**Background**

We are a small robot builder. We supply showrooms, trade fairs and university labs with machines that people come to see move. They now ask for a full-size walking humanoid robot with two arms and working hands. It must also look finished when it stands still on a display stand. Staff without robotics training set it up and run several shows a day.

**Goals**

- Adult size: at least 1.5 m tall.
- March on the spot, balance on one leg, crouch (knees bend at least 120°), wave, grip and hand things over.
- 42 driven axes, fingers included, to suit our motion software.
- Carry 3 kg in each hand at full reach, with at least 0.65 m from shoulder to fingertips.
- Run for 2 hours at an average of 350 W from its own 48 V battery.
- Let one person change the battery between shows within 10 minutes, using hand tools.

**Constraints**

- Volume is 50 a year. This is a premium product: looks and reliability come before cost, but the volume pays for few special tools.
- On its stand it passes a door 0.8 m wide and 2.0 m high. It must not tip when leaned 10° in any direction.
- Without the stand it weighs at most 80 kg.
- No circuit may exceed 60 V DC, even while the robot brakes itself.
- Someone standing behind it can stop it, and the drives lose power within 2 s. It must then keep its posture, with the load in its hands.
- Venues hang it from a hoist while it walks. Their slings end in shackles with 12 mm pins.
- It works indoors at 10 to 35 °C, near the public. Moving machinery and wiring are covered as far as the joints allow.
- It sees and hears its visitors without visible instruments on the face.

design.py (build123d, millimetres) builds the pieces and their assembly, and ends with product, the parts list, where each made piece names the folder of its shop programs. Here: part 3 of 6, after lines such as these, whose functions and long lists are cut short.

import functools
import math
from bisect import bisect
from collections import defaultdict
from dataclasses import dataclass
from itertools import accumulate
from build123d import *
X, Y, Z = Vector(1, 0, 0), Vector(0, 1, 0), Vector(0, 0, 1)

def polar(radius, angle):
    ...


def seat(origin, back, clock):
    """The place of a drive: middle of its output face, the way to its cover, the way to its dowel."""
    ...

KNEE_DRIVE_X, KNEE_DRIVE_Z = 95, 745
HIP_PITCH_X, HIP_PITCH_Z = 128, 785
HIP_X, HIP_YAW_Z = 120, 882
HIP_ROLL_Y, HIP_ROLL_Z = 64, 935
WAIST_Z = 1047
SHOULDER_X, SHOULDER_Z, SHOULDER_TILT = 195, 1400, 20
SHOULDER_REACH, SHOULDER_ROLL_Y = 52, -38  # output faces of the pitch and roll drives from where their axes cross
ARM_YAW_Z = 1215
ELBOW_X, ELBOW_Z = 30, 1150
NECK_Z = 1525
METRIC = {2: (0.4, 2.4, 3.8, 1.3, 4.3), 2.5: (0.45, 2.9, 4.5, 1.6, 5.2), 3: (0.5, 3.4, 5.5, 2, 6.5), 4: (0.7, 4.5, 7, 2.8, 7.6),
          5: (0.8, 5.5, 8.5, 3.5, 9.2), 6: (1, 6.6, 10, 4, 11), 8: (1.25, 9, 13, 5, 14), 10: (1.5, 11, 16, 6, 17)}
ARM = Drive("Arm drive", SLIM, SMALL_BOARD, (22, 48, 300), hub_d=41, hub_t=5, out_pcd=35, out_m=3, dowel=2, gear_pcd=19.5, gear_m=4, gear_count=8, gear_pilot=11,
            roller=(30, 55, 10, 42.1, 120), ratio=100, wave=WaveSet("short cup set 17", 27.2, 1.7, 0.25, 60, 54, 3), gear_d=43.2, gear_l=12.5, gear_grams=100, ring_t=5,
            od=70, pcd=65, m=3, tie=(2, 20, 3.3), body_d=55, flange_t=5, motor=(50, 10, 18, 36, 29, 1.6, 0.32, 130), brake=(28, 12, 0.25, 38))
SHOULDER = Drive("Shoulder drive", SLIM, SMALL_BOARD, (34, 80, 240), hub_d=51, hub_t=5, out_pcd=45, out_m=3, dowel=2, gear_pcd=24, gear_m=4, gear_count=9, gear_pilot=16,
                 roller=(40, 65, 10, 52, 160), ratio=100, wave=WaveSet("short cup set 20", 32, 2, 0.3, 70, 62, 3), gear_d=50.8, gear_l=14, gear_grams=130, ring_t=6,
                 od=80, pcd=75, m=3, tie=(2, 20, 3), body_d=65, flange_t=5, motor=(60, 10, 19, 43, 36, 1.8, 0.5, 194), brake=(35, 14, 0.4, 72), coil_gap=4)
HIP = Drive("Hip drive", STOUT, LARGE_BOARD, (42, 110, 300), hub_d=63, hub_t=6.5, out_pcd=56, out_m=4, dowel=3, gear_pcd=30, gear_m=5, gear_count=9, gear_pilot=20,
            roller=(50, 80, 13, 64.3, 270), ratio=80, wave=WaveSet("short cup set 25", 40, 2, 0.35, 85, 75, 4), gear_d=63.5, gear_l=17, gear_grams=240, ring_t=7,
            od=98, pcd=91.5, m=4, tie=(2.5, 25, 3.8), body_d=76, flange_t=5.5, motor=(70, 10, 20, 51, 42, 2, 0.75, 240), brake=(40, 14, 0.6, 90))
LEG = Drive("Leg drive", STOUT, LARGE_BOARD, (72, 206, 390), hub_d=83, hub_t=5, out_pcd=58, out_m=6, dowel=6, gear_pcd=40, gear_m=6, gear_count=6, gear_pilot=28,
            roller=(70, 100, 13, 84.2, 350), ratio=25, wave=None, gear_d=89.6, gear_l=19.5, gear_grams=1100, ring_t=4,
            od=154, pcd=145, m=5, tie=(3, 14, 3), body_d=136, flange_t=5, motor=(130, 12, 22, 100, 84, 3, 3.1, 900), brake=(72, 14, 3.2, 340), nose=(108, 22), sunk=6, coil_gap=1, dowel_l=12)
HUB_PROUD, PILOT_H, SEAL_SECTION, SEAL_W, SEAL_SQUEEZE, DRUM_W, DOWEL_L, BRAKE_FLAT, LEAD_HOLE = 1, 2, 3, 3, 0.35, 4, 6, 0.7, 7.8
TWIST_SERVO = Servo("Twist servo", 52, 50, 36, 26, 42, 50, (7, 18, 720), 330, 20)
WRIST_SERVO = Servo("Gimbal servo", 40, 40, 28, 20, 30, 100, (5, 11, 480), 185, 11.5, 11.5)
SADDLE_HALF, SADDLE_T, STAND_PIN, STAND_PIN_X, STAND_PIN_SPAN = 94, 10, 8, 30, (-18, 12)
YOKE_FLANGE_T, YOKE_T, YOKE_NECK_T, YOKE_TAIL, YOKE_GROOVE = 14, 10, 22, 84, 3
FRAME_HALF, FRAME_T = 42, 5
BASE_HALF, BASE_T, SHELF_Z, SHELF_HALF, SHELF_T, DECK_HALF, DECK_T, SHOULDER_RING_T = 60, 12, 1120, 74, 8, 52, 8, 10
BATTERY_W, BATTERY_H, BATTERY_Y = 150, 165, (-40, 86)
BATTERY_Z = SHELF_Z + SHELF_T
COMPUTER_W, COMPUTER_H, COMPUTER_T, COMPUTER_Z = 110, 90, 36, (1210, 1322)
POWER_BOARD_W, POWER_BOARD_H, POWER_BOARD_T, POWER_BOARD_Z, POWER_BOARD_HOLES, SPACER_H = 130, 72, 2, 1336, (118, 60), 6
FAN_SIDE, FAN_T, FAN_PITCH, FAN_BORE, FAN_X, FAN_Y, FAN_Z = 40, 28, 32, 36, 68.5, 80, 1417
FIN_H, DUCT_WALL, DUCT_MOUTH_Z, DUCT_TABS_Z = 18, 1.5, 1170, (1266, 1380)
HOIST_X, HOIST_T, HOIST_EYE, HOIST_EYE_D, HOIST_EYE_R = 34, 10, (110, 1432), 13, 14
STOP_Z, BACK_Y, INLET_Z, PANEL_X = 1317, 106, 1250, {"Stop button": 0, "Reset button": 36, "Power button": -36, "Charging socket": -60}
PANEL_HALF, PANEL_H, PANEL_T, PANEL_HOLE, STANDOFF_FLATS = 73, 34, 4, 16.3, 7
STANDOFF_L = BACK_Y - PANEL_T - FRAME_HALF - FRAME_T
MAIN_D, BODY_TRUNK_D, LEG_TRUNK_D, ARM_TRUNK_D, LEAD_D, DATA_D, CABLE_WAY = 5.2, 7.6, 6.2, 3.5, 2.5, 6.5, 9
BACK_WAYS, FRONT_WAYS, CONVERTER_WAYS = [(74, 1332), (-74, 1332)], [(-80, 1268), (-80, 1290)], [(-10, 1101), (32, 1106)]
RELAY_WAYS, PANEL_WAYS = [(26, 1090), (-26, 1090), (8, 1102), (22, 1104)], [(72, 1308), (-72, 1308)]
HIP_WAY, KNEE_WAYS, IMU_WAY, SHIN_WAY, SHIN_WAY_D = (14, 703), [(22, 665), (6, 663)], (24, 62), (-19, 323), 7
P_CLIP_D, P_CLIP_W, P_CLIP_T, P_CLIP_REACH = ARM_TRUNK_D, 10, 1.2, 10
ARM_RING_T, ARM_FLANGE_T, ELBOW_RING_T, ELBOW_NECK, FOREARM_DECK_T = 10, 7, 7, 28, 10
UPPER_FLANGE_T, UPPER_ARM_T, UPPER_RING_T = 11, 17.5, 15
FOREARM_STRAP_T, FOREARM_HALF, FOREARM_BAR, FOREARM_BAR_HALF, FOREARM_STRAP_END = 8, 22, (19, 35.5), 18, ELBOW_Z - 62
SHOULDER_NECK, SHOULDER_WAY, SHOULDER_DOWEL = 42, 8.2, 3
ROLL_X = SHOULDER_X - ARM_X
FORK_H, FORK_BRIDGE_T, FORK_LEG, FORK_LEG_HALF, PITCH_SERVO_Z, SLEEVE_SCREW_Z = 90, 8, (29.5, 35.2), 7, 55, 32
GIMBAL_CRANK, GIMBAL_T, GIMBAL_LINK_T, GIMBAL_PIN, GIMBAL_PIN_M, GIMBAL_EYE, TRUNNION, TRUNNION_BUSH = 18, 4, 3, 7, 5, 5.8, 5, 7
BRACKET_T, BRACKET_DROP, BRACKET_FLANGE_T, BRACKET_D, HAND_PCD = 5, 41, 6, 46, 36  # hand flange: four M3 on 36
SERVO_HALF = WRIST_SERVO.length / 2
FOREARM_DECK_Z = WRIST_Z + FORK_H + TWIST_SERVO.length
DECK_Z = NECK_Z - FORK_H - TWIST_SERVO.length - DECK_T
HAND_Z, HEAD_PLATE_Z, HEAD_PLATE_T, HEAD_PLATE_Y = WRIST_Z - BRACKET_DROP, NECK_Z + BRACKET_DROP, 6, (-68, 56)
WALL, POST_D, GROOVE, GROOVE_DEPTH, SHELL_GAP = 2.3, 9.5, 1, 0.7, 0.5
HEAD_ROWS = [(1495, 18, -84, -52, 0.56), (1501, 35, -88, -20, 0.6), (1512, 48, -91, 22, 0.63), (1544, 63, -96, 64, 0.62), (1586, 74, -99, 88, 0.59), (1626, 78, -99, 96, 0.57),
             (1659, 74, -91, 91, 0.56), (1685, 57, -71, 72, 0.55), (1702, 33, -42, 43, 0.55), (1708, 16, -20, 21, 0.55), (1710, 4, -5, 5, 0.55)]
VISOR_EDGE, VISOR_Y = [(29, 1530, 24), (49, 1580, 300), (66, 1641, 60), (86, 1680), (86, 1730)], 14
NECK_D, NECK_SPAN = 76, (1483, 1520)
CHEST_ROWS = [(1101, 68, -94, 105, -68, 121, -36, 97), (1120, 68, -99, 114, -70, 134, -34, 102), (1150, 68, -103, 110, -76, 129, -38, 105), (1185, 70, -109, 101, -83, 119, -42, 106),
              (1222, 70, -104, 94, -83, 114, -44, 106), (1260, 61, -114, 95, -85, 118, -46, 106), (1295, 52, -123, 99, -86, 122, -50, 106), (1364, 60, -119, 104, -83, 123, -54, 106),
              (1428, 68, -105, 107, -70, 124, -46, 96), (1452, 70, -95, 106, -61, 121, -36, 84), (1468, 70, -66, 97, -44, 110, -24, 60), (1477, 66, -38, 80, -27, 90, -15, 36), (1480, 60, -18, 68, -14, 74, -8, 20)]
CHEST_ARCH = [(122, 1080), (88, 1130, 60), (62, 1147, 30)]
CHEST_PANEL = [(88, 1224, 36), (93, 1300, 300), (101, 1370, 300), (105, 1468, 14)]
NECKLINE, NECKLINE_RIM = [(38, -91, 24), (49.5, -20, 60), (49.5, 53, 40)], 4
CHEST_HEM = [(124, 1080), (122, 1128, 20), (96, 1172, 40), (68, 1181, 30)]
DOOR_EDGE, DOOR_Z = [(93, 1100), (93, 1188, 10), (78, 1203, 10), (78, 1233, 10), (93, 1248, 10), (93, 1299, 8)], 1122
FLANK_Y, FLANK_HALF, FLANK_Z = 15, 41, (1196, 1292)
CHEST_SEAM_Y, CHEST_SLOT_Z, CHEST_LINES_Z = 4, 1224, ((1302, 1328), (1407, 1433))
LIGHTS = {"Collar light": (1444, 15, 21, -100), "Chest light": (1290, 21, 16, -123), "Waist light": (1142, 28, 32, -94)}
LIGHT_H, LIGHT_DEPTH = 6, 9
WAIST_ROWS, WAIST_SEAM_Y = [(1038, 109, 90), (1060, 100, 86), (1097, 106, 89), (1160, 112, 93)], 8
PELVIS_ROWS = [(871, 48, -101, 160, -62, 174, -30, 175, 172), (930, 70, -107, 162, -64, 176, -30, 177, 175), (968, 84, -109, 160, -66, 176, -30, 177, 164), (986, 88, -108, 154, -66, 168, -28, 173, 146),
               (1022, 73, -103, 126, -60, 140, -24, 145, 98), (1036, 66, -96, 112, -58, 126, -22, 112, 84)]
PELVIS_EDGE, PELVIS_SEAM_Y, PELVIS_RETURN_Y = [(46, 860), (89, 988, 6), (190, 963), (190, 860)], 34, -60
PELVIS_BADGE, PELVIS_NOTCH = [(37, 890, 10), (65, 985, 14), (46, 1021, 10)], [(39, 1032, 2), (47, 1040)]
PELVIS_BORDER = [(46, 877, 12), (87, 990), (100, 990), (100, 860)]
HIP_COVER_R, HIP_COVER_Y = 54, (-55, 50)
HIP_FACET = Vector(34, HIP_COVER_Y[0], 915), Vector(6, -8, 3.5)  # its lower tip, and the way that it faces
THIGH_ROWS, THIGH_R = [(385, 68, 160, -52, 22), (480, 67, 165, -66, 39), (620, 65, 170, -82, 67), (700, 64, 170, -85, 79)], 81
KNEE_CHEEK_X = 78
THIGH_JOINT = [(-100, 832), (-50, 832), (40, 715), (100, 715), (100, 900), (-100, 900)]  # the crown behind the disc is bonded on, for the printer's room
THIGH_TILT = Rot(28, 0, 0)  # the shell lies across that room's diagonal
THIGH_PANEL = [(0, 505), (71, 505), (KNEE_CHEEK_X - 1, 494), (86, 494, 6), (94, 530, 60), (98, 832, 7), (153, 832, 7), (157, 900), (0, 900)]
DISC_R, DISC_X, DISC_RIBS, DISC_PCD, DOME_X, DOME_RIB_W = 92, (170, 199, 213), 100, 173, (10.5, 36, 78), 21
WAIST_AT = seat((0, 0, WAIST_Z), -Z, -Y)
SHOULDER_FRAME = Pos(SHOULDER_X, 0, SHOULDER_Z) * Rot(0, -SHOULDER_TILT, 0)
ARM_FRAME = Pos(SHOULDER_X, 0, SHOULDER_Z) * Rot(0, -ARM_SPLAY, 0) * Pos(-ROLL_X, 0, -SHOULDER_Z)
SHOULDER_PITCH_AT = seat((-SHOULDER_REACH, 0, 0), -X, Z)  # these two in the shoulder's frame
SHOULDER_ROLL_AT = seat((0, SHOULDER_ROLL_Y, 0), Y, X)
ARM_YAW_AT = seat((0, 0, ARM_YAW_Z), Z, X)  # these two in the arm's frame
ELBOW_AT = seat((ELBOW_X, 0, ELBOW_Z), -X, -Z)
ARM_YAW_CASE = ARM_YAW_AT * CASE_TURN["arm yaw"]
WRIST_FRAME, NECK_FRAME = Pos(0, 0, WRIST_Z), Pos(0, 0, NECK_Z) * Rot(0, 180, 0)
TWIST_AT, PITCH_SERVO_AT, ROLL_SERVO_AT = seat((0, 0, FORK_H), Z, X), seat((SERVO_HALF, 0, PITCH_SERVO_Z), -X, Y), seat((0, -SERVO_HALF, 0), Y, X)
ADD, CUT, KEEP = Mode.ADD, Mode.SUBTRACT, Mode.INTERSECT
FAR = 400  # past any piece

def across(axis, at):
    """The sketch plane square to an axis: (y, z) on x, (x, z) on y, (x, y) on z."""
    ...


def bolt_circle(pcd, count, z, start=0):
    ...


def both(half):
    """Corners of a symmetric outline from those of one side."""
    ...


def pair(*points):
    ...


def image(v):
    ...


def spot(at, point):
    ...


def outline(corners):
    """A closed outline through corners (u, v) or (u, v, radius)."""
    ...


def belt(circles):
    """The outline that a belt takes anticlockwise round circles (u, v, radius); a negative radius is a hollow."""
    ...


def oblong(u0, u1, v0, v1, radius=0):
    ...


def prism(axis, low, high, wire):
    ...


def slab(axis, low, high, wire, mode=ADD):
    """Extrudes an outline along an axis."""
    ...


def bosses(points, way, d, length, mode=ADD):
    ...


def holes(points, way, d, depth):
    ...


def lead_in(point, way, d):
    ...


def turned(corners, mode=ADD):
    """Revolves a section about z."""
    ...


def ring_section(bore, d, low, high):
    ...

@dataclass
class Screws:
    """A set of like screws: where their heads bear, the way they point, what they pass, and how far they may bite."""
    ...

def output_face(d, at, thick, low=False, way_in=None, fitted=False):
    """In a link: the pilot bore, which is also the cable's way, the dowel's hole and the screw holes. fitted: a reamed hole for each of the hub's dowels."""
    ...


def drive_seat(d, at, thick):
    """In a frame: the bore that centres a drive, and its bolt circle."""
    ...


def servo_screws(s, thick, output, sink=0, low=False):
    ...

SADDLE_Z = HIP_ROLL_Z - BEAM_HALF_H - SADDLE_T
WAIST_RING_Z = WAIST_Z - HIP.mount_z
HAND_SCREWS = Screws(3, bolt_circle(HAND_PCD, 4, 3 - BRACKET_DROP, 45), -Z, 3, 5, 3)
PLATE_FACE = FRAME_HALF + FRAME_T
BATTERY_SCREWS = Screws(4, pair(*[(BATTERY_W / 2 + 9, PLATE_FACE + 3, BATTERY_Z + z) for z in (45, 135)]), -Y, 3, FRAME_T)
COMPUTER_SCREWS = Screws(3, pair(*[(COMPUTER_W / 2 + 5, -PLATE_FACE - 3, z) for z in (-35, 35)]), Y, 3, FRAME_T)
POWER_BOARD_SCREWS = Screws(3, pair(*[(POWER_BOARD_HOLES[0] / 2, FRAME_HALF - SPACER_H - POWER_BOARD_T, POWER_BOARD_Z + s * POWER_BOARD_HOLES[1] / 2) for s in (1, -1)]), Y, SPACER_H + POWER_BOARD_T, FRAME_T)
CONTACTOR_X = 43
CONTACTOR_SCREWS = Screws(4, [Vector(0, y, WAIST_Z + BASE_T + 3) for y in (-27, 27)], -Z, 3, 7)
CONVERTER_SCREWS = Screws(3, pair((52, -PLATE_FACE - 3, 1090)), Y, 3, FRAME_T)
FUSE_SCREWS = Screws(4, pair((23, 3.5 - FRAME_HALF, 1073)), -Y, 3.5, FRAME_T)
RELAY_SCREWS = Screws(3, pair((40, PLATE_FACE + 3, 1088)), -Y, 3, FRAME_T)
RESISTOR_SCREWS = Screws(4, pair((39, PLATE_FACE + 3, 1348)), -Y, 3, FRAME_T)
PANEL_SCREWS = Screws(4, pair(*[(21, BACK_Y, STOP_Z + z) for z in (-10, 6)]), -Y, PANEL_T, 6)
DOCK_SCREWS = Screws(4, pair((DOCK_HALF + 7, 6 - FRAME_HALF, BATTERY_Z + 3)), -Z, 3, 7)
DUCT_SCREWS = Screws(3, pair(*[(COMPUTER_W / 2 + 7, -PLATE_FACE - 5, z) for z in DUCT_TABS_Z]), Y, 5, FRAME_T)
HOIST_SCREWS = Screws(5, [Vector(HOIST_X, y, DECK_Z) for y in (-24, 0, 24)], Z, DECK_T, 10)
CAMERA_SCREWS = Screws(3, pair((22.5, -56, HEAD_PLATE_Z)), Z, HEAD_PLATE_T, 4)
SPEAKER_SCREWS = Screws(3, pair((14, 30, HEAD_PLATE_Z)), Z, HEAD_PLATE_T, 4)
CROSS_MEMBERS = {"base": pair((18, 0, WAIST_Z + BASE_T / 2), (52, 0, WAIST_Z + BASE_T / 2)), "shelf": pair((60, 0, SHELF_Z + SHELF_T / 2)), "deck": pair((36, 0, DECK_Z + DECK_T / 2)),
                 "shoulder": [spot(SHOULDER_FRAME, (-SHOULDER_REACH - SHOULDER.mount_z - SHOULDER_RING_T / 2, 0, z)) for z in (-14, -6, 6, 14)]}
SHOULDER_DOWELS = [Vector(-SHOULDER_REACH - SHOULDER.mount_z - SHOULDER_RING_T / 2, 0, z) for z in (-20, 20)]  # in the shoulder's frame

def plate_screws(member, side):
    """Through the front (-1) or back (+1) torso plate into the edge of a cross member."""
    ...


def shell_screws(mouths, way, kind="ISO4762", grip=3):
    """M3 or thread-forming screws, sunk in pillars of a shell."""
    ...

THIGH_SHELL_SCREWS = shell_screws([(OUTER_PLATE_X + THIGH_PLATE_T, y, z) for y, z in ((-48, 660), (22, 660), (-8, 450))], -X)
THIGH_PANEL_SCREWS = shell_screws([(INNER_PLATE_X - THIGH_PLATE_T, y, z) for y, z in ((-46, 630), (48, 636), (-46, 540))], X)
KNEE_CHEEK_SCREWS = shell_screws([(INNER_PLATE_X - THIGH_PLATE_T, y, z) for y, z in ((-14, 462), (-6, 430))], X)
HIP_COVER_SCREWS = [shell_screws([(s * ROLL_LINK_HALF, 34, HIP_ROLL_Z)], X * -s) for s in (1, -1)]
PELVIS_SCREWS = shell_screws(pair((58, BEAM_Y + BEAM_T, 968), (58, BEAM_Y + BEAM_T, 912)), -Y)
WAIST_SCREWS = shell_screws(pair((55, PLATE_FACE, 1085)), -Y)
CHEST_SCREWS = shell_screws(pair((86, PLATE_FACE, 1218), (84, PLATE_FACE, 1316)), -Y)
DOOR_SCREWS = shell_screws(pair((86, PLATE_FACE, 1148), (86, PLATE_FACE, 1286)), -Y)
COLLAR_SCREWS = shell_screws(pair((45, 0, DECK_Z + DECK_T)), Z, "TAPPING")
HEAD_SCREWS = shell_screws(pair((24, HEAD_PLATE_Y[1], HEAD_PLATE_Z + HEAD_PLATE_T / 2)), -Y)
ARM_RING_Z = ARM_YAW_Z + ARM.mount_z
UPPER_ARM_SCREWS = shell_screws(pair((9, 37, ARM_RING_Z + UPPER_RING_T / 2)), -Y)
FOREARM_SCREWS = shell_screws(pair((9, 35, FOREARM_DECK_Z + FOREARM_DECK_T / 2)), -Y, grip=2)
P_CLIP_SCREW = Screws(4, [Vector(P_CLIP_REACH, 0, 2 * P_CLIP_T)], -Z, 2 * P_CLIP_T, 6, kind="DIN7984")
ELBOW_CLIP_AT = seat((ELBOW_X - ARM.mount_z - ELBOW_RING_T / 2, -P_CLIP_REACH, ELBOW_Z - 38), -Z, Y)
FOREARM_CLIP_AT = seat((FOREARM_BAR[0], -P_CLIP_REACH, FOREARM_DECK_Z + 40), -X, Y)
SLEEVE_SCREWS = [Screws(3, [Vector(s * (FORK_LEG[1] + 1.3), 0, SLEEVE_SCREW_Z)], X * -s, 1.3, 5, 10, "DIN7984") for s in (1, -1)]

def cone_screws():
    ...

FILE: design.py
# ======== Torso frame ========
def make_torso_plate(side):
    faces = sorted((side * FRAME_HALF, side * PLATE_FACE))
    with BuildPart() as plate:
        slab("y", *faces, outline(both([(66, WAIST_Z, 6), (66, 1092, 20), (94, 1122, 20), (94, 1312, 16), (119, 1341, 6), (119, 1352, 6), (105, 1394, 6)])))
        if side > 0:
            slab("y", *faces, oblong(-BATTERY_W / 2 - 1, BATTERY_W / 2 + 1, BATTERY_Z, BATTERY_Z + BATTERY_H + 2, 7), CUT)
            holes([(x, faces[0], z) for x, z in BACK_WAYS + RELAY_WAYS + PANEL_WAYS], Y, CABLE_WAY, FRAME_T)
            holes([p - Y * STANDOFF_L for p in PANEL_SCREWS.mouths], -Y, PANEL_SCREWS.m, FRAME_T)
            tapped = [BATTERY_SCREWS, POWER_BOARD_SCREWS, WAIST_SCREWS, CHEST_SCREWS, DOOR_SCREWS, RELAY_SCREWS, RESISTOR_SCREWS]
        else:
            for z in COMPUTER_Z:
                slab("y", *faces, oblong(-50, 50, z - 42, z + 42, 12), CUT)
            holes([(x, faces[0], z) for x, z in FRONT_WAYS + CONVERTER_WAYS], Y, CABLE_WAY, FRAME_T)
            holes([(p.X, faces[0], p.Z) for p in POWER_BOARD_SCREWS.seats], Y, 7, FRAME_T)  # a driver reaches the power board, which leaves through the battery bay
            tapped = [CONVERTER_SCREWS, FUSE_SCREWS, DUCT_SCREWS, *[COMPUTER_SCREWS.at(Pos(0, 0, z)) for z in COMPUTER_Z]]
        holes([p + Y * faces[0] for p in pair(*[spot(SHOULDER_FRAME, p) for p in SHOULDER_DOWELS])], Y, SHOULDER_DOWEL + 0.1, FRAME_T)
        for screws in tapped:
            screws.tap(FRAME_T)
        for screws in (*[plate_screws(member, side) for member in CROSS_MEMBERS], plate_screws("shoulder", side).mirrored()):
            screws.clear()
    return plate.part


def make_torso_base():
    with BuildPart() as base:
        slab("z", WAIST_Z, WAIST_Z + BASE_T, oblong(-BASE_HALF, BASE_HALF, -FRAME_HALF, FRAME_HALF, 2))
        output_face(HIP, WAIST_AT, BASE_T)
        for side in (1, -1):
            CONTACTOR_SCREWS.at(Pos(side * CONTACTOR_X, 0, 0)).tap(BASE_T)
            plate_screws("base", side).tap()
    return base.part


def make_battery_shelf():
    with BuildPart() as shelf:
        slab("z", SHELF_Z, BATTERY_Z, oblong(-SHELF_HALF, SHELF_HALF, -FRAME_HALF, FRAME_HALF, 2))
        slab("z", SHELF_Z, BATTERY_Z, oblong(-52, 52, -30, 30, 9), CUT)
        DOCK_SCREWS.tap(SHELF_T)
        for side in (1, -1):
            plate_screws("shelf", side).tap()
    return shelf.part


def make_neck_deck():
    with BuildPart() as deck:
        slab("z", DECK_Z, DECK_Z + DECK_T, oblong(-DECK_HALF, DECK_HALF, -FRAME_HALF, FRAME_HALF, 2))
        holes([(0, 0, DECK_Z)], Z, TWIST_SERVO.back_pilot, DECK_T)
        HOIST_SCREWS.clear()
        HOIST_SCREWS.mirrored().clear()
        servo_screws(TWIST_SERVO, DECK_T, False).at(NECK_FRAME * TWIST_AT).clear()
        COLLAR_SCREWS.clear()
        for side in (1, -1):
            plate_screws("deck", side).tap()
    return deck.part


def make_hoist_lug():
    """Stands on the neck deck and reaches out through the back, for the sling of a hoist or a safety rope"""
    (y, z), r, foot = HOIST_EYE, HOIST_EYE_R, DECK_Z + DECK_T
    with BuildPart() as lug:
        slab("x", -HOIST_T / 2, HOIST_T / 2, belt([(-32, foot, 0), (35, foot, 0), (62, z - r - 14, -14), (y, z, r), (74, z + r - 30, 30), (-27, foot + 13, 5)]))
        holes([(-HOIST_T / 2, y, z)], X, HOIST_EYE_D, HOIST_T)
        for side in (1, -1):
            lead_in(Vector(side * HOIST_T / 2, y, z), X * -side, HOIST_EYE_D)
        HOIST_SCREWS.at(Pos(-HOIST_X, 0, 0)).tap()
    return lug.part


def make_control_panel():
    """Stands on the back plate above the battery, flush in the back, so that the frame takes a blow on the stop button"""
    with BuildPart() as panel:
        slab("y", BACK_Y - PANEL_T, BACK_Y, oblong(-PANEL_HALF, PANEL_HALF, STOP_Z - PANEL_H / 2, STOP_Z + PANEL_H / 2, 4))
        holes([(x, BACK_Y, STOP_Z) for x in PANEL_X.values()], -Y, PANEL_HOLE, PANEL_T)  # for 16 mm panel units
        PANEL_SCREWS.clear()
    return panel.part


def make_standoff():
    with BuildPart() as standoff:
        with BuildSketch():
            RegularPolygon(STANDOFF_FLATS / 2, 6, major_radius=False)
        extrude(amount=STANDOFF_L)
        bosses([(0, 0, 0)], -Z, PANEL_SCREWS.m, FRAME_T)
        holes([(0, 0, STANDOFF_L)], -Z, PANEL_SCREWS.m, 10)
    return standoff.part


def make_air_duct():
    """A hood over both computers' fins, open below, and two arms past the neck to the fans"""
    half, front, back = COMPUTER_W / 2 + 0.3 + DUCT_WALL, -PLATE_FACE - COMPUTER_T - 0.3 - DUCT_WALL, -PLATE_FACE - 5
    inner, outer, low, high = FAN_X - FAN_BORE / 2, FAN_X + FAN_BORE / 2, FAN_Z - FAN_BORE / 2 - 1, FAN_Z + FAN_BORE / 2 + 1
    arms = lambda wall: outline(both([(half + 6, front + wall), (outer - wall, back - 8), (outer - wall, FAN_Y - FAN_T - SHELL_GAP + wall), (inner + wall, FAN_Y - FAN_T - SHELL_GAP + wall), (inner + wall, back - wall, 8)]))
    with BuildPart() as duct:
        slab("z", DUCT_MOUTH_Z, low, oblong(-half, half, front, back))
        slab("z", low, high, arms(0))
        for p in DUCT_SCREWS.seats:
            slab("y", back - 0.5, -PLATE_FACE, oblong(p.X - 6.5, p.X + 6.5, p.Z - 12, p.Z + 12, 2))
        slab("z", low + DUCT_WALL, high - DUCT_WALL, arms(DUCT_WALL), CUT)
        slab("z", DUCT_MOUTH_Z, FAN_Z, oblong(DUCT_WALL - half, half - DUCT_WALL, front + DUCT_WALL, back - DUCT_WALL), CUT)
        slab("z", DUCT_MOUTH_Z, COMPUTER_Z[1] + COMPUTER_H / 2 + SHELL_GAP, oblong(DUCT_WALL - half, half - DUCT_WALL, back - DUCT_WALL, 0), CUT)
        slab("x", -half, 0, oblong(back - 9, 0, COMPUTER_Z[0] + 8, COMPUTER_Z[0] + 16, 3), CUT)  # the motion computer's cable
        holes(DUCT_SCREWS.seats, -Y, METRIC[3][4], 0.5)
        DUCT_SCREWS.clear()
    return duct.part


def make_shoulder_ring():
    face = -SHOULDER_REACH - SHOULDER.mount_z
    with BuildPart() as ring:
        slab("x", face - SHOULDER_RING_T, face, outline(both([(24, -41, 20), (FRAME_HALF, -24, 2), (FRAME_HALF, 24, 2), (24, 41, 20)])))
        drive_seat(SHOULDER, SHOULDER_PITCH_AT, SHOULDER_RING_T)
        for side in (1, -1):
            plate_screws("shoulder", side).at(SHOULDER_FRAME.inverse()).tap(20)
            holes([p + Y * side * FRAME_HALF for p in SHOULDER_DOWELS], Y * -side, SHOULDER_DOWEL, DOWEL_L / 2 + 2)
    return ring.part


# ======== Arm frames ========
def make_shoulder_link():
    face, front, half = ARM_FLANGE_T - SHOULDER_REACH, SHOULDER_ROLL_Y + SHOULDER.mount_z, SHOULDER_NECK / 2 + 4.5
    with BuildPart() as link:
        slab("y", front, front + ARM_RING_T, belt([(0, 0, SHOULDER.flange_d / 2), (face + 4.5, half, -4.5), (face, half + 0.2, 0), (face - 1, half + 0.2, 0), (face - 1, -half - 0.2, 0), (face, -half - 0.2, 0), (face + 4.5, -half, -4.5)]))
        bosses([SHOULDER_PITCH_AT.position], X, SHOULDER.hub_d + 3, ARM_FLANGE_T)
        output_face(SHOULDER, SHOULDER_PITCH_AT, ARM_FLANGE_T, way_in=PILOT_H + 2)
        holes([spot(SHOULDER_PITCH_AT, (-SHOULDER.out_pcd / 2, 0, 0))], X, SHOULDER.dowel + 0.1, DOWEL_L / 2 + 1)  # the other arm's dowel
        holes([SHOULDER_PITCH_AT.position], X, SHOULDER_WAY, ARM_FLANGE_T + 3)
        holes([(face + 4.5, front, 0)], Y, SHOULDER_WAY + 0.6, ARM_RING_T)  # the cable turns backward here
        drive_seat(SHOULDER, SHOULDER_ROLL_AT, ARM_RING_T)
    return link.part


ROLL_IN_ARM = ARM_FRAME.inverse() * SHOULDER_FRAME * SHOULDER_ROLL_AT


@functools.cache
def make_upper_arm_frame():
    front, top, r, half, root = SHOULDER_ROLL_Y - UPPER_FLANGE_T, ARM_RING_Z + UPPER_RING_T, ARM.flange_d / 2, 17, 10.5
    plan = belt([(-half - 1, front, 0), (half + 1, front, 0), (0, 0, r), (15, 34, 3), (-15, 34, 3), (0, 0, r)])
    with BuildPart() as frame:
        slab("y", front, front + UPPER_ARM_T, belt([(-half, ARM_RING_Z, 0), (half, ARM_RING_Z, 0), (-43, 1325, 60), (ROLL_X, SHOULDER_Z, 27), (-57, 1324, -40)]))
        slab("y", front, front + UPPER_ARM_T, outline(both([(r, ARM_RING_Z), (r, top), (half, top, root), (half, top + root + 1)])))
        extrude(across("z", ARM_RING_Z) * Face(oblong(-FAR, FAR, -FAR, FAR), [plan]), UPPER_RING_T + root, dir=Z, mode=CUT)
        holes([(ROLL_X, SHOULDER_ROLL_Y, SHOULDER_Z)], Y, SHOULDER.od + 4, UPPER_ARM_T)
        slab("z", ARM_RING_Z, top, plan)
        output_face(SHOULDER, ROLL_IN_ARM, UPPER_FLANGE_T)
        drive_seat(ARM, ARM_YAW_CASE, UPPER_RING_T)
        UPPER_ARM_SCREWS.tap(14)
    return frame.part


def make_elbow_link():
    face, under, half, r = ELBOW_X - ARM.mount_z, ARM_YAW_Z - ELBOW_NECK, 22, ARM.flange_d / 2
    pad = [(p.Y, p.Z, 3) for p in (spot(ELBOW_CLIP_AT, (along, 0, -3)) for along in (0, P_CLIP_REACH + 4))]
    with BuildPart() as link:
        slab("z", under, ARM_YAW_Z, oblong(-20, 20, -half, half, 6))
        slab("x", face - ELBOW_RING_T, face, belt([(0, ELBOW_Z, r), *pad, (0, ELBOW_Z, r), (half + 5, under - 5.5, -5), (half, under, 0), (-half, under, 0), (-half - 5, under - 5.5, -5)]))
        output_face(ARM, ARM_YAW_AT, ELBOW_NECK, way_in=ELBOW_NECK - 4)
        holes([(0, 0, under + 11)], -X, CABLE_WAY, half)  # the cable comes out on the inner side
        drive_seat(ARM, ELBOW_AT, ELBOW_RING_T)
        P_CLIP_SCREW.at(ELBOW_CLIP_AT).tap()
    return link.part


@functools.cache
def make_forearm_frame():
    """A solid bar, thinner only where it lies beside the elbow drive."""
    (inside, outside), half, top = FOREARM_BAR, FOREARM_BAR_HALF, FOREARM_DECK_Z + FOREARM_DECK_T
    flank = [(half + 20, FOREARM_STRAP_END - 10, -20), (FOREARM_HALF - 20, FOREARM_STRAP_END + 16, 20)]
    with BuildPart() as frame:
        slab("x", inside, ELBOW_X + FOREARM_STRAP_T, belt([(0, ELBOW_Z, FOREARM_HALF), *[(-y, z, r) for y, z, r in flank[::-1]], (-half, top, 0), (half, top, 0), *flank]))
        holes([ELBOW_AT.position], -X, ARM.od + 4, ELBOW_X)
        slab("x", outside, FAR, oblong(-FAR, FAR, 0, FOREARM_STRAP_END), CUT)
        slab("z", FOREARM_DECK_Z, top, outline([(outside, -half), (outside, half), (14, half, 4.5), (14, 35, 3), (-15, 35, 3), (-27, 14, 10), (-27, -14, 10), (-15, -35, 3), (14, -35, 3), (14, -half, 4.5)]))
        output_face(ARM, ELBOW_AT, FOREARM_STRAP_T)
        holes([(0, 0, FOREARM_DECK_Z)], Z, TWIST_SERVO.back_pilot, FOREARM_DECK_T)
        servo_screws(TWIST_SERVO, FOREARM_DECK_T, False).at(WRIST_FRAME * TWIST_AT).clear()
        FOREARM_SCREWS.tap()
        FOREARM_SCREWS.at(Rot(0, 0, 180)).tap()  # for the other arm
        P_CLIP_SCREW.at(FOREARM_CLIP_AT).tap()
    return frame.part


# ======== Gimbal of the wrists and the neck ========
FORK_SCREWS = servo_screws(TWIST_SERVO, FORK_BRIDGE_T, True, 3).at(TWIST_AT)
PITCH_SERVO_SCREWS = servo_screws(WRIST_SERVO, FORK_LEG[0] - SERVO_HALF, False, 4.5).at(PITCH_SERVO_AT)
GIMBAL_CRANK_SCREWS = servo_screws(WRIST_SERVO, GIMBAL_T, True, 2, low=True)
ROLL_SERVO_SCREWS = servo_screws(WRIST_SERVO, GIMBAL_T, False, 1, low=True).at(ROLL_SERVO_AT)
BRACKET_SCREWS = servo_screws(WRIST_SERVO, BRACKET_T, True, 2, low=True).at(ROLL_SERVO_AT)
TRIM_RING = ring_section(27, 31, 0, 1.5)

def make_gimbal_fork():
    inner, outer = FORK_LEG
    with BuildPart() as fork:
        slab("x", -outer, outer, belt([(0, 0, FORK_LEG_HALF), (FORK_LEG_HALF, FORK_H, 0), (-FORK_LEG_HALF, FORK_H, 0)]))
        slab("y", -FAR, FAR, outline([(-inner, -20), (inner, -20), (inner, FORK_H - FORK_BRIDGE_T, 4.5), (-inner, FORK_H - FORK_BRIDGE_T)]), CUT)
        slab("y", -16, 16, outline([(-inner, PITCH_SERVO_Z - 16), (-SERVO_HALF, PITCH_SERVO_Z - 16), (-SERVO_HALF, FORK_H - FORK_BRIDGE_T, 4.5), (16, FORK_H - FORK_BRIDGE_T), (16, FORK_H), (-inner, FORK_H)]))
        slab("y", -FORK_LEG_HALF, FORK_LEG_HALF, outline([(-outer, 30), (-inner, 30), (-inner, PITCH_SERVO_Z - 16, 4.5), (-SERVO_HALF, PITCH_SERVO_Z - 16), (-SERVO_HALF, PITCH_SERVO_Z), (-outer, PITCH_SERVO_Z)]))
        holes([(-outer, 0, 0)], X, TRUNNION_BUSH, 2 * outer)
        for side in (1, -1):
            holes([(side * (inner + GIMBAL_T), 0, 0)], X * side, METRIC[5][4], GIMBAL_T)
        holes([(0, 0, FORK_H)], -Z, TWIST_SERVO.pilot, FORK_BRIDGE_T)
        holes([(-outer, 0, PITCH_SERVO_Z)], X, WRIST_SERVO.back_pilot, outer - SERVO_HALF)
        FORK_SCREWS.clear()
        PITCH_SERVO_SCREWS.clear()
        for screws in SLEEVE_SCREWS:
            screws.tap(outer - inner)
    return fork.part


def make_gimbal_yoke():
    side, back = SERVO_HALF + GIMBAL_T, SERVO_HALF + GIMBAL_T
    with BuildPart() as yoke:
        slab("x", -side, side, belt([(0, 0, 7), (back, -7, 0), (back, 7, 0)]))
        bosses([(0.2 - FORK_LEG[0], 0, 0)], X, 10, 2 * FORK_LEG[0] - 0.4)
        slab("z", -FAR, FAR, oblong(-SERVO_HALF - 0.5, SERVO_HALF + 0.5, -FAR, SERVO_HALF), CUT)
        slab("y", SERVO_HALF, back, oblong(-15, 15, -15, 15, 4))
        holes([(-FORK_LEG[0], 0, 0)], X, 4, 2 * FORK_LEG[0])
        holes([(side, GIMBAL_CRANK, 0)], -X, GIMBAL_PIN_M, GIMBAL_T)
        holes([(0, SERVO_HALF, 0)], Y, WRIST_SERVO.back_pilot, GIMBAL_T)
        ROLL_SERVO_SCREWS.clear()
    return yoke.part


def make_gimbal_crank():
    with BuildPart() as crank:
        slab("z", -GIMBAL_T, 0, belt([(0, 0, 14.5), (GIMBAL_CRANK, 0, GIMBAL_EYE)]))
        GIMBAL_CRANK_SCREWS.clear()
        holes([(GIMBAL_CRANK, 0, 0)], -Z, GIMBAL_PIN_M, GIMBAL_T)
        holes([(0, 0, 0)], -Z, WRIST_SERVO.pilot, GIMBAL_T)
    return crank.part


def make_gimbal_link():
    near, far, waist = 8, PITCH_SERVO_Z - 8, 9.5  # the shank passes the trunnion
    with BuildPart() as link:
        slab("z", 0, GIMBAL_LINK_T, belt([(0, 0, GIMBAL_EYE), (near, -waist, -6), (far, -waist, -6), (PITCH_SERVO_Z, 0, GIMBAL_EYE), (far, waist, -6), (near, waist, -6)]))
        holes([(0, 0, 0), (PITCH_SERVO_Z, 0, 0)], Z, GIMBAL_PIN, GIMBAL_LINK_T)
    return link.part


def make_gimbal_bracket():
    front, top = -SERVO_HALF - BRACKET_T, BRACKET_FLANGE_T - BRACKET_DROP
    with BuildPart() as bracket:
        slab("y", front, -SERVO_HALF, belt([(0, 0, 19), (-22, -18, -8), (-14, top, 0), (14, top, 0), (22, -18, -8)]))
        slab("z", -BRACKET_DROP, top, belt([(-14, front, 0), (14, front, 0), (18.5, -20.6, -4.5), (0, 0, BRACKET_D / 2), (-18.5, -20.6, -4.5)]))
        holes([(0, front, 0)], Y, TRIM_RING[1][0] + 0.1, 0.8)
        holes([(0, front, 0)], Y, WRIST_SERVO.pilot, BRACKET_T)
        holes([(0, 0, -BRACKET_DROP)], Z, 13, BRACKET_FLANGE_T)
        BRACKET_SCREWS.clear()
        HAND_SCREWS.clear()
    return bracket.part


def make_trim_ring():
    with BuildPart() as ring:
        turned(TRIM_RING)
    return ring.part


def make_head_plate():
    with BuildPart() as plate:
        slab("z", HEAD_PLATE_Z, HEAD_PLATE_Z + HEAD_PLATE_T, oblong(-31, 31, *HEAD_PLATE_Y, 3))
        holes([(0, 0, HEAD_PLATE_Z)], Z, 13, HEAD_PLATE_T)
        HAND_SCREWS.at(NECK_FRAME).tap(HEAD_PLATE_T)
        CAMERA_SCREWS.clear()
        SPEAKER_SCREWS.clear()
        HEAD_SCREWS.tap()
    return plate.part


def make_power_board():
    with BuildPart() as board:
        slab("z", 0, POWER_BOARD_T, oblong(-POWER_BOARD_W / 2, POWER_BOARD_W / 2, -POWER_BOARD_H / 2, POWER_BOARD_H / 2))
        with GridLocations(*POWER_BOARD_HOLES, 2, 2):
            Hole(1.6)
    return board.part


# ======== Skins ========
def flowing(rows, per_mm=4):
    """Close rows on curves that pass through the given ones and never overshoot them."""
    steps = [math.hypot(b[0] - a[0], max(abs(v - u) for u, v in zip(a[1:], b[1:]))) for a, b in zip(rows, rows[1:])]
    rates = [[(v - u) / h for u, v in zip(a, b)] for a, b, h in zip(rows, rows[1:], steps)]
    slopes = [rates[0], *([2 * p * q / (p + q) if p * q > 0 else 0 for p, q in zip(a, b)] for a, b in zip(rates, rates[1:])), rates[-1]]
    return [[(1 + 2 * t) * (1 - t) ** 2 * a + t * (1 - t) ** 2 * h * p + t * t * (3 - 2 * t) * b + t * t * (t - 1) * h * q for a, b, p, q in zip(rows[k], rows[k + 1], slopes[k], slopes[k + 1])]
            for k, h in enumerate(steps) for t in (i / round(h * per_mm) for i in range(round(h * per_mm)))] + [list(rows[-1])]


def skin(rows, section, inward, wall=0, shut=(False, False), count=16):
    """A smooth solid through rows. With wall: the room inside it, which runs past an open end; inward says how far each size moves for 1 of wall."""
    fine = flowing(rows)
    if wall:
        along = [r[0] for r in fine]
        near = lambda z: [(r, math.sqrt(max(wall ** 2 - (r[0] - z) ** 2, 0))) for r in fine[bisect(along, z - wall):bisect(along, z + wall)]]
        fine = [[r[0], *((max if k > 0 else min)(q[i] + k * reach for q, reach in near(r[0])) if k else r[i] for i, k in enumerate(inward, 1))]
                for r in fine if along[0] + wall * shut[0] <= r[0] <= along[-1] - wall * shut[1]]
        fine[0][0] -= not shut[0]
        fine[-1][0] += not shut[1]
    run = [0, *accumulate(math.hypot(b[0] - a[0], max(abs(v - u) for u, v in zip(a[1:], b[1:]))) for a, b in zip(fine, fine[1:]))]
    return Solid.make_loft([section(*fine[bisect(run, run[-1] * k / (count - 1) + 1e-6) - 1]) for k in range(count)])


def soft(corners):
    """A faceted outline whose corners (u, v, reach) are blended over that reach."""
    points, bends = [Vector(*c[:2]) for c in corners], []
    for k, (c, p) in enumerate(zip(corners, points)):
        bends.append([p + (q - p).normalized() * min(c[2], 0.46 * (q - p).length) for q in (points[k - 1], points[(k + 1) % len(points)])])
    return Wire([e for p, (a, b), following in zip(points, bends, bends[1:] + bends[:1]) for e in (Edge.make_bezier(a, p, b), Edge.make_line(b, following[0]))])


def oval(u0, u1, v0, v1, full):
    """full: 0.55 is an ellipse, 0.8 nearly square."""
    u, v = (u0 + u1) / 2, (v0 + v1) / 2
    ends, corners = [Vector(u, v0), Vector(u1, v), Vector(u, v1), Vector(u0, v)], [Vector(u1, v0), Vector(u1, v1), Vector(u0, v1), Vector(u0, v0)]
    return Wire([Edge.make_bezier(a, a + (c - a) * full, b + (c - b) * full, b) for a, b, c in zip(ends, ends[1:] + ends[:1], corners)])


def hollow(body, posts=(), wall=WALL):
    """The wall of a skin, with pillars left standing in its room."""
    add(body())
    add(body(wall).cut(*posts) if posts else body(wall), mode=CUT)


def groove(body, corners, depth_y):
    """A panel line on the front of a skin."""
    seam(body, outline(both(corners)), across("y", depth_y), -Y)


def seam(body, line, plane, out):
    """A line drawn on a plane inside a skin, and cast outward onto it."""
    band = Solid.extrude(plane * Face(line.offset_2d(GROOVE), [line]), out * FAR)
    add(band.cut(body().moved(Pos(out * -GROOVE_DEPTH))), mode=CUT)


def girdle(z, floor):
    """A line all round a limb, down to that outline."""
    extrude(across("z", z) * Face(oblong(-FAR, FAR, -FAR, FAR), [floor]), GROOVE, dir=Z, mode=CUT)


def ribbing(plane, width):
    """Fine ribs round the drum over a leg drive."""
    with BuildSketch(plane, mode=Mode.PRIVATE) as flutes:
        with PolarLocations(DISC_R, DISC_RIBS, 180 / DISC_RIBS):
            Rectangle(2, 2)
    extrude(flutes.sketch, width, dir=plane.z_dir, mode=CUT)


def keep(axis, low, high):
    slab(axis, low, high, oblong(-5 * FAR, 5 * FAR, -5 * FAR, 5 * FAR), KEEP)


def front_half(whole, seam, closing):
    with BuildPart() as half:
        add(whole)
        keep("y", -FAR, seam)
        closing.tap()
    return half.part


def back_half(whole, seam, *screw_sets):
    with BuildPart() as half:
        add(whole)
        keep("y", seam, FAR)
        for screws in screw_sets:
            screws.clear()
    return half.part


# ---- Head and neck
HEAD_CLOSING = shell_screws(pair((57, VISOR_Y, 1562), (69, VISOR_Y, 1620)), -Y, "TAPPING")


@functools.cache
def head_skin(wall=0):
    return skin(HEAD_ROWS, lambda z, w, front, back, full: Pos(0, 0, z) * oval(-w, w, front, back, full), (-1, 1, -1, 0), wall, (True, True), 26)


@functools.cache
def head_shell():
    with BuildPart() as shell:
        hollow(head_skin, HEAD_SCREWS.posts() + HEAD_CLOSING.posts(ahead=FAR))
        slab("z", NECK_Z - 40, NECK_Z + 18, oval(-50, 50, -72, 70, 0.62), CUT)
    return shell.part


def make_visor():
    """Clear, smoke-tinted and polished on both faces: the camera sees out, and over the dark inside it looks black."""
    with BuildPart() as visor:
        add(head_shell())
        slab("y", -FAR, VISOR_Y, outline(both(VISOR_EDGE)), KEEP)
    return visor.part


def make_jaw():
    with BuildPart() as jaw:
        add(front_half(head_shell(), VISOR_Y, HEAD_CLOSING))
        slab("y", -FAR, FAR, outline(both(VISOR_EDGE)), CUT)
    return jaw.part


def make_head_back():
    return back_half(head_shell(), VISOR_Y, HEAD_SCREWS, HEAD_CLOSING)


def make_neck_sleeve():
    near, far = NECK_Z - NECK_SPAN[1], NECK_Z - NECK_SPAN[0]
    with BuildPart() as sleeve:
        turned(ring_section(NECK_D - 3.4, NECK_D, near, far))
        for screws in SLEEVE_SCREWS:
            bosses(screws.mouths, -screws.way, POST_D, 3.5)
            screws.clear()
    return sleeve.part


def make_collar():
    top = NECK_SPAN[0] - 1
    rows = [(1444, 48.5, -84, 52), (1451, 48.5, -78, 52), (1458, 48.5, -46, 51), (1470, 44, -41, 46), (top, 40, -40, 41)]  # low in front, for the chin
    body = functools.cache(lambda wall=0: skin(rows, lambda z, w, front, back: Pos(0, 0, z) * oval(-w, w, front, back, 0.55 + (top - z) ** 3 / 400000), (-1, 1, -1), wall, count=14))
    with BuildPart() as collar:
        hollow(body)
        bosses(COLLAR_SCREWS.mouths, Z, 9, 1452 - DECK_Z - DECK_T)
        COLLAR_SCREWS.tap()
    return collar.part


# ---- Chest, waist and pelvis
CHEST_CLOSING = shell_screws(pair((104, CHEST_SEAM_Y, 1180), (84, CHEST_SEAM_Y, 1446)), -Y, "TAPPING")
WAIST_CLOSING = shell_screws(pair((84, WAIST_SEAM_Y, 1070)), -Y, "TAPPING")
PELVIS_CLOSING = shell_screws(pair((60, PELVIS_SEAM_Y, 1016), (112, PELVIS_SEAM_Y, 1012)), -Y, "TAPPING")
FAN_SCREWS = Screws(3, pair(*[(FAN_PITCH / 2, FAN_Y - 4.5, FAN_Z + s * FAN_PITCH / 2) for s in (1, -1)]), Y, 4.5, 8.5, FAN_T, "TAPPING")
FANS_AT = [Pos(side * FAN_X, 0, 0) for side in (1, -1)]


def trunk_section(z, a, front, b, crease, w, side, back):
    return Pos(0, 0, z) * soft(both([(a, front, 3), (b, crease, 7), (w, side, 14), (w, back, 46)]))


TRUNK_INWARD = (-0.35, 1, -0.8, 0.7, -1, 0.3, -1)


@functools.cache
def chest_skin(wall=0):
    return skin(CHEST_ROWS, trunk_section, TRUNK_INWARD, wall, (False, True), 34)


def light_outline(name, play=0):
    """A guide is bonded on its window's sill."""
    z, below, above, _ = LIGHTS[name]
    return outline(both([(below + play, z - LIGHT_H / 2), (above + play, z + LIGHT_H / 2 + play)]))


def make_light_guide(name):
    with BuildPart() as guide:
        slab("y", LIGHTS[name][3], LIGHTS[name][3] + LIGHT_DEPTH, light_outline(name))
    return guide.part


CONE_SECTION = [(0, -6), (60, -6), (84, -1), (96, 14), (107, 30), (110, 60), (0, 60)]  # along the shoulder pitch drive
CONE_ROOT_X = 121


@functools.cache
def chest_shell():
    fan_seat = prism("y", FAN_Y, FAR, oblong(-FAN_SIDE / 2, FAN_SIDE / 2, FAN_Z - FAN_SIDE / 2, FAN_Z + FAN_SIDE / 2, 4))
    with BuildPart() as shell:
        hollow(chest_skin, CHEST_SCREWS.posts() + CHEST_CLOSING.posts(ahead=FAR) + [at * fan_seat for at in FANS_AT])
        slab("y", -FAR, FAR, outline(both(CHEST_ARCH)), CUT)
        slab("z", 1440, NECK_Z, outline(both(NECKLINE)), CUT)
        for side in (1, -1):
            holes([(side * 110, 0, 1373)], X * side, 104, 30)
    return shell.part


def flank_outline():
    return oblong(FLANK_Y - FLANK_HALF, FLANK_Y + FLANK_HALF, *FLANK_Z, 24)


def make_flank_panel():
    with BuildPart() as panel:
        add(Pos(0, -FLANK_Y, 0) * chest_shell())
        slab("x", 105, FAR, Pos(-FLANK_Y, 0) * flank_outline(), KEEP)
    return panel.part


def make_chest_front():
    with BuildPart() as front:
        add(front_half(chest_shell(), CHEST_SEAM_Y, CHEST_CLOSING))
        groove(chest_skin, CHEST_PANEL, -30)
        groove(chest_skin, CHEST_HEM, -30)
        seam(chest_skin, outline(both(NECKLINE)).offset_2d(NECKLINE_RIM), across("z", LIGHTS["Collar light"][0]), Z)
        slab("x", -FAR, FAR, flank_outline(), CUT)
        for name in ("Collar light", "Chest light"):
            slab("y", -FAR, -88, light_outline(name, SHELL_GAP), CUT)
        slab("y", -FAR, -88, oblong(-40, 40, CHEST_SLOT_Z - 3, CHEST_SLOT_Z + 3, 2), CUT)
        for low, high in CHEST_LINES_Z:
            slab("y", -FAR, -88, oblong(-1, 1, low, high), CUT)
    return front.part


def make_chest_back():
    with BuildPart() as back:
        add(back_half(chest_shell(), CHEST_SEAM_Y, CHEST_SCREWS, CHEST_CLOSING))
        for side in (1, -1):
            slab("x", *sorted((side * 105, side * FAR)), flank_outline(), CUT)
        slab("y", PLATE_FACE, FAR, outline(both(DOOR_EDGE)).offset_2d(SHELL_GAP), CUT)
        slab("y", PLATE_FACE, FAR, oblong(-PANEL_HALF - SHELL_GAP, PANEL_HALF + SHELL_GAP, STOP_Z - PANEL_H, STOP_Z + PANEL_H / 2 + SHELL_GAP, 4 + SHELL_GAP), CUT)  # for the control panel
        for at in FANS_AT:  # air outlets
            extrude(at * grille(), FAR, dir=Y, mode=CUT)
            holes([at.position + Vector(0, FAN_Y, FAN_Z)], Y, FAN_BORE, 8)
            FAN_SCREWS.at(at).tap()
        for x in (HOIST_X, -HOIST_X):
            slab("y", PLATE_FACE + 14, FAR, oblong(x - HOIST_T / 2 - 1, x + HOIST_T / 2 + 1, HOIST_EYE[1] - HOIST_EYE_R - 1, HOIST_EYE[1] + HOIST_EYE_R + 1, 1), CUT)
    return back.part


def grille():
    with BuildSketch(across("y", FAN_Y), mode=Mode.PRIVATE) as slots:
        with Locations((0, FAN_Z)):
            Circle(FAN_BORE / 2 - 0.5)
            with GridLocations(0, 6, 1, 5):
                Rectangle(FAN_BORE, 1.5, mode=CUT)
    return slots.sketch


def vent():
    with BuildSketch(across("y", BACK_Y + 5), mode=Mode.PRIVATE) as slots:
        with Locations((0, INLET_Z)), GridLocations(44, 7, 2, 8):
            SlotOverall(38, 3.5)
    return slots.sketch


def make_battery_door():
    with BuildPart() as door:
        hollow(chest_skin, DOOR_SCREWS.posts())
        slab("y", FRAME_HALF, FAR, outline(both(DOOR_EDGE)), KEEP)
        keep("z", DOOR_Z, NECK_Z)
        extrude(vent(), 12, mode=CUT)  # air inlet
        DOOR_SCREWS.clear()
    return door.part


def make_shoulder_cone():
    at = SHOULDER_FRAME * SHOULDER_PITCH_AT
    with BuildPart() as cone:
        turned(CONE_SECTION)
        turned([(0, -7), (56, -7), (56, HUB_PROUD), (82, HUB_PROUD), (92, 15), (103, 31), (106, 61), (0, 61)], CUT)
        add(at.inverse() * prism("x", 0, CONE_ROOT_X + 3.3, oblong(-FAR, FAR, 0, 5 * FAR)), mode=CUT)
        cone_screws().clear()
    return cone.part


@functools.cache
def waist_skin(wall=0):
    return skin(WAIST_ROWS, lambda z, w, d: Pos(0, 0, z) * oval(-w, w, -d, d, 0.72), (-1, -1), wall, count=10)


@functools.cache
def waist_shell():
    with BuildPart() as shell:
        hollow(waist_skin, WAIST_SCREWS.posts() + WAIST_CLOSING.posts(ahead=FAR))
        slab("y", -FAR, -80, light_outline("Waist light", SHELL_GAP), CUT)
        slab("y", FRAME_HALF, FAR, oblong(-DOOR_EDGE[0][0], DOOR_EDGE[0][0], BATTERY_Z - 1, NECK_Z, 6), CUT)  # the battery's way
    return shell.part


def make_waist_front():
    return front_half(waist_shell(), WAIST_SEAM_Y, WAIST_CLOSING)


def make_waist_back():
    return back_half(waist_shell(), WAIST_SEAM_Y, WAIST_SCREWS, WAIST_CLOSING)


@functools.cache
def pelvis_skin(wall=0):
    section = lambda z, a, front, b, crease, w, side, back, rear: Pos(0, 0, z) * soft(both([(a, front, 4), (b, crease, 8), (w, side, 10), (rear, back, 26)]))
    return skin(PELVIS_ROWS, section, (*TRUNK_INWARD, -1), wall, (False, True), 18)


@functools.cache
def pelvis_shell():
    with BuildPart() as shell:
        arches = [outline([(side * c[0], *c[1:]) for c in PELVIS_EDGE]) for side in (1, -1)]
        returns = [prism("y", -FAR, PELVIS_RETURN_Y, arch.offset_2d(WALL)) for arch in arches]
        hollow(pelvis_skin, PELVIS_SCREWS.posts() + PELVIS_CLOSING.posts(ahead=FAR) + returns)
        for arch in arches:
            slab("y", -FAR, HIP_ROLL_Y + 24, arch, CUT)
        slab("y", 0, FAR, oblong(-FAR, FAR, 0, SADDLE_Z + SADDLE_T + 1), CUT)
        slab("z", WAIST_RING_Z + 22, WAIST_Z, belt([(0, 0, HIP.od / 2 + 2), (HIP.od / 2 - 18, PELVIS_SEAM_Y, 20), (18 - HIP.od / 2, PELVIS_SEAM_Y, 20)]), CUT)
    return shell.part


def make_pelvis_shield():
    with BuildPart() as shield:
        add(front_half(pelvis_shell(), PELVIS_SEAM_Y, PELVIS_CLOSING))
        groove(pelvis_skin, PELVIS_BADGE, -80)
        add(prism("y", -FAR, -80, outline(both(PELVIS_BORDER))).cut(pelvis_skin().moved(Pos(0, GROOVE_DEPTH, 0))), mode=CUT)  # a sunk border round the tip
        slab("y", -FAR, -WAIST_ROWS[0][2], outline(both(PELVIS_NOTCH)), CUT)
        slab("y", -FAR, FAR, outline(both([(51, PELVIS_ROWS[0][0] + 1, 16), (70, 925), (FAR, 925), (FAR, WAIST_Z)])), KEEP)  # rounds the tip
    return shield.part


def make_pelvis_back():
    return back_half(pelvis_shell(), PELVIS_SEAM_Y, PELVIS_SCREWS, PELVIS_CLOSING)


def make_hip_cover():
    front, back = HIP_COVER_Y
    arch = lambda y, r, low: across("y", y) * belt([(0, HIP_ROLL_Z, r), (1 - r, low, 0), (r - 1, low, 0)])
    hood = lambda wall: Solid.make_loft([arch(y, r - wall, HIP_YAW_Z + 0.5 - wall) for y, r in ((front + wall, 36), (-24 + wall / 2, HIP_COVER_R), (back + wall, HIP_COVER_R))], ruled=True)
    left, right = Plane(HIP_FACET[0], z_dir=HIP_FACET[1]), Plane(image(HIP_FACET[0]), z_dir=image(HIP_FACET[1]))
    body = lambda wall=0: hood(wall).split(left.offset(-wall), Keep.BOTTOM).split(right.offset(-wall), Keep.BOTTOM)
    with BuildPart() as cover:
        hollow(body, [post for screws in HIP_COVER_SCREWS for post in screws.posts()])
        for screws in HIP_COVER_SCREWS:
            screws.clear()
    return cover.part


# ---- Thigh
DISC_SCREWS = shell_screws(bolt_circle(DISC_PCD, 3, 0), -Z, "TAPPING")
DISC_AT = seat((DISC_X[0], 0, HIP_PITCH_Z), X, Y)


@functools.cache
def thigh_skin(wall=0):
    crown = [(HIP_PITCH_Z + v, *THIGH_ROWS[-1][1:3], -u, u) for u, v in (polar(THIGH_R, a) for a in range(0, 85, 7))]
    section = lambda z, inner, outer, front, back: Pos(0, 0, z) * soft([(inner, front, 14), (outer - 0.5, front, 14), (outer - 0.5, back, 14), (inner, back, 14)])
    return skin(THIGH_ROWS + crown, section, (1, -1, 1, -1), wall, (False, True), 32)


@functools.cache
def thigh_shell():
    tip, rim, root = DOME_X
    dome_at = seat((0, 0, KNEE_DRIVE_Z), X, Y)
    dome = lambda wall: dome_at * Solid.revolve(Plane.XZ * Face(outline([(0, tip + wall), (44, tip + wall, 60), (74, tip + 10 + wall, 30), (DISC_R - wall, rim + wall / 2, 6), (DISC_R - wall, root - wall), (0, root - wall)])), 360, Axis.Z)
    posts = THIGH_SHELL_SCREWS.posts() + THIGH_PANEL_SCREWS.posts() + KNEE_CHEEK_SCREWS.posts() + DISC_SCREWS.at(DISC_AT).posts(0, 11)
    with BuildPart() as shell:
        add([thigh_skin(), dome(0)])
        bosses([DISC_AT.position], -X, 2 * DISC_R, 11)  # the disc's seat
        add([thigh_skin(WALL).cut(*posts), dome(WALL)], mode=CUT)
        holes([DISC_AT.position], -X, LEG.od + 2, 30)
        slab("x", DISC_X[0] - 12, DISC_X[0], belt([(*HIP_WAY, 4), (HIP_WAY[0], HIP_WAY[1] + 12, 4)]), CUT)
        holes([(rim + 10, 0, KNEE_DRIVE_Z)], X, LEG.od + 2, 36)
        slab("x", HIP_PITCH_X - YOKE_NECK_T - 2, HIP_PITCH_X + 2, outline([(0, HIP_PITCH_Z), (0, 680), (FAR, 680), (FAR, 900), (-100, 900), (-100, 846)]), CUT)  # the yoke swings here
        slab("x", 0, FAR, outline([(-FAR, 405), (-36, 405, 12), (-14, 380), (-FAR, 380)]), CUT)
        slab("y", 4, FAR, oblong(72, 152, 380, 452, 8), CUT)  # hollow of the knee
    return shell.part


def thigh_panel_room():
    return prism("y", -FAR, FAR, outline(THIGH_PANEL)).fuse(prism("y", 0, FAR, oblong(KNEE_CHEEK_X, HIP_X, KNEE_DRIVE_Z - 45, HIP_YAW_Z, 12)))


@functools.cache
def make_thigh_crown():
    with BuildPart() as crown:
        add(thigh_outside())
        slab("x", 0, FAR, outline(THIGH_JOINT), KEEP)
    return crown.part


@functools.cache
def make_thigh_shell():
    with BuildPart() as shell:
        add(THIGH_TILT * thigh_outside())
        add(THIGH_TILT * prism("x", 0, FAR, outline(THIGH_JOINT)), mode=CUT)
    return shell.part


@functools.cache
def thigh_outside():
    with BuildPart() as shell:
        add(thigh_shell())
        add(thigh_panel_room(), mode=CUT)
        keep("x", KNEE_CHEEK_X, FAR)
        THIGH_SHELL_SCREWS.clear()
        DISC_SCREWS.at(DISC_AT).tap()
    return shell.part


@functools.cache
def make_thigh_panel():
    with BuildPart() as panel:
        add(thigh_shell())
        add(Pos(-SHELL_GAP, 0, SHELL_GAP) * thigh_panel_room(), mode=KEEP)
        keep("x", 0, HIP_X)
        ribbing(Plane((DOME_X[1] + 4, 0, KNEE_DRIVE_Z), x_dir=Y, z_dir=X), DOME_RIB_W)
        THIGH_PANEL_SCREWS.clear()
    return panel.part


@functools.cache
def make_thigh_saddle():
    """The panel's strip beyond the yoke's slot."""
    with BuildPart() as saddle:
        add(thigh_shell())
        slab("y", -FAR, FAR, outline(THIGH_PANEL), KEEP)
        keep("x", HIP_X, FAR)
    return saddle.part
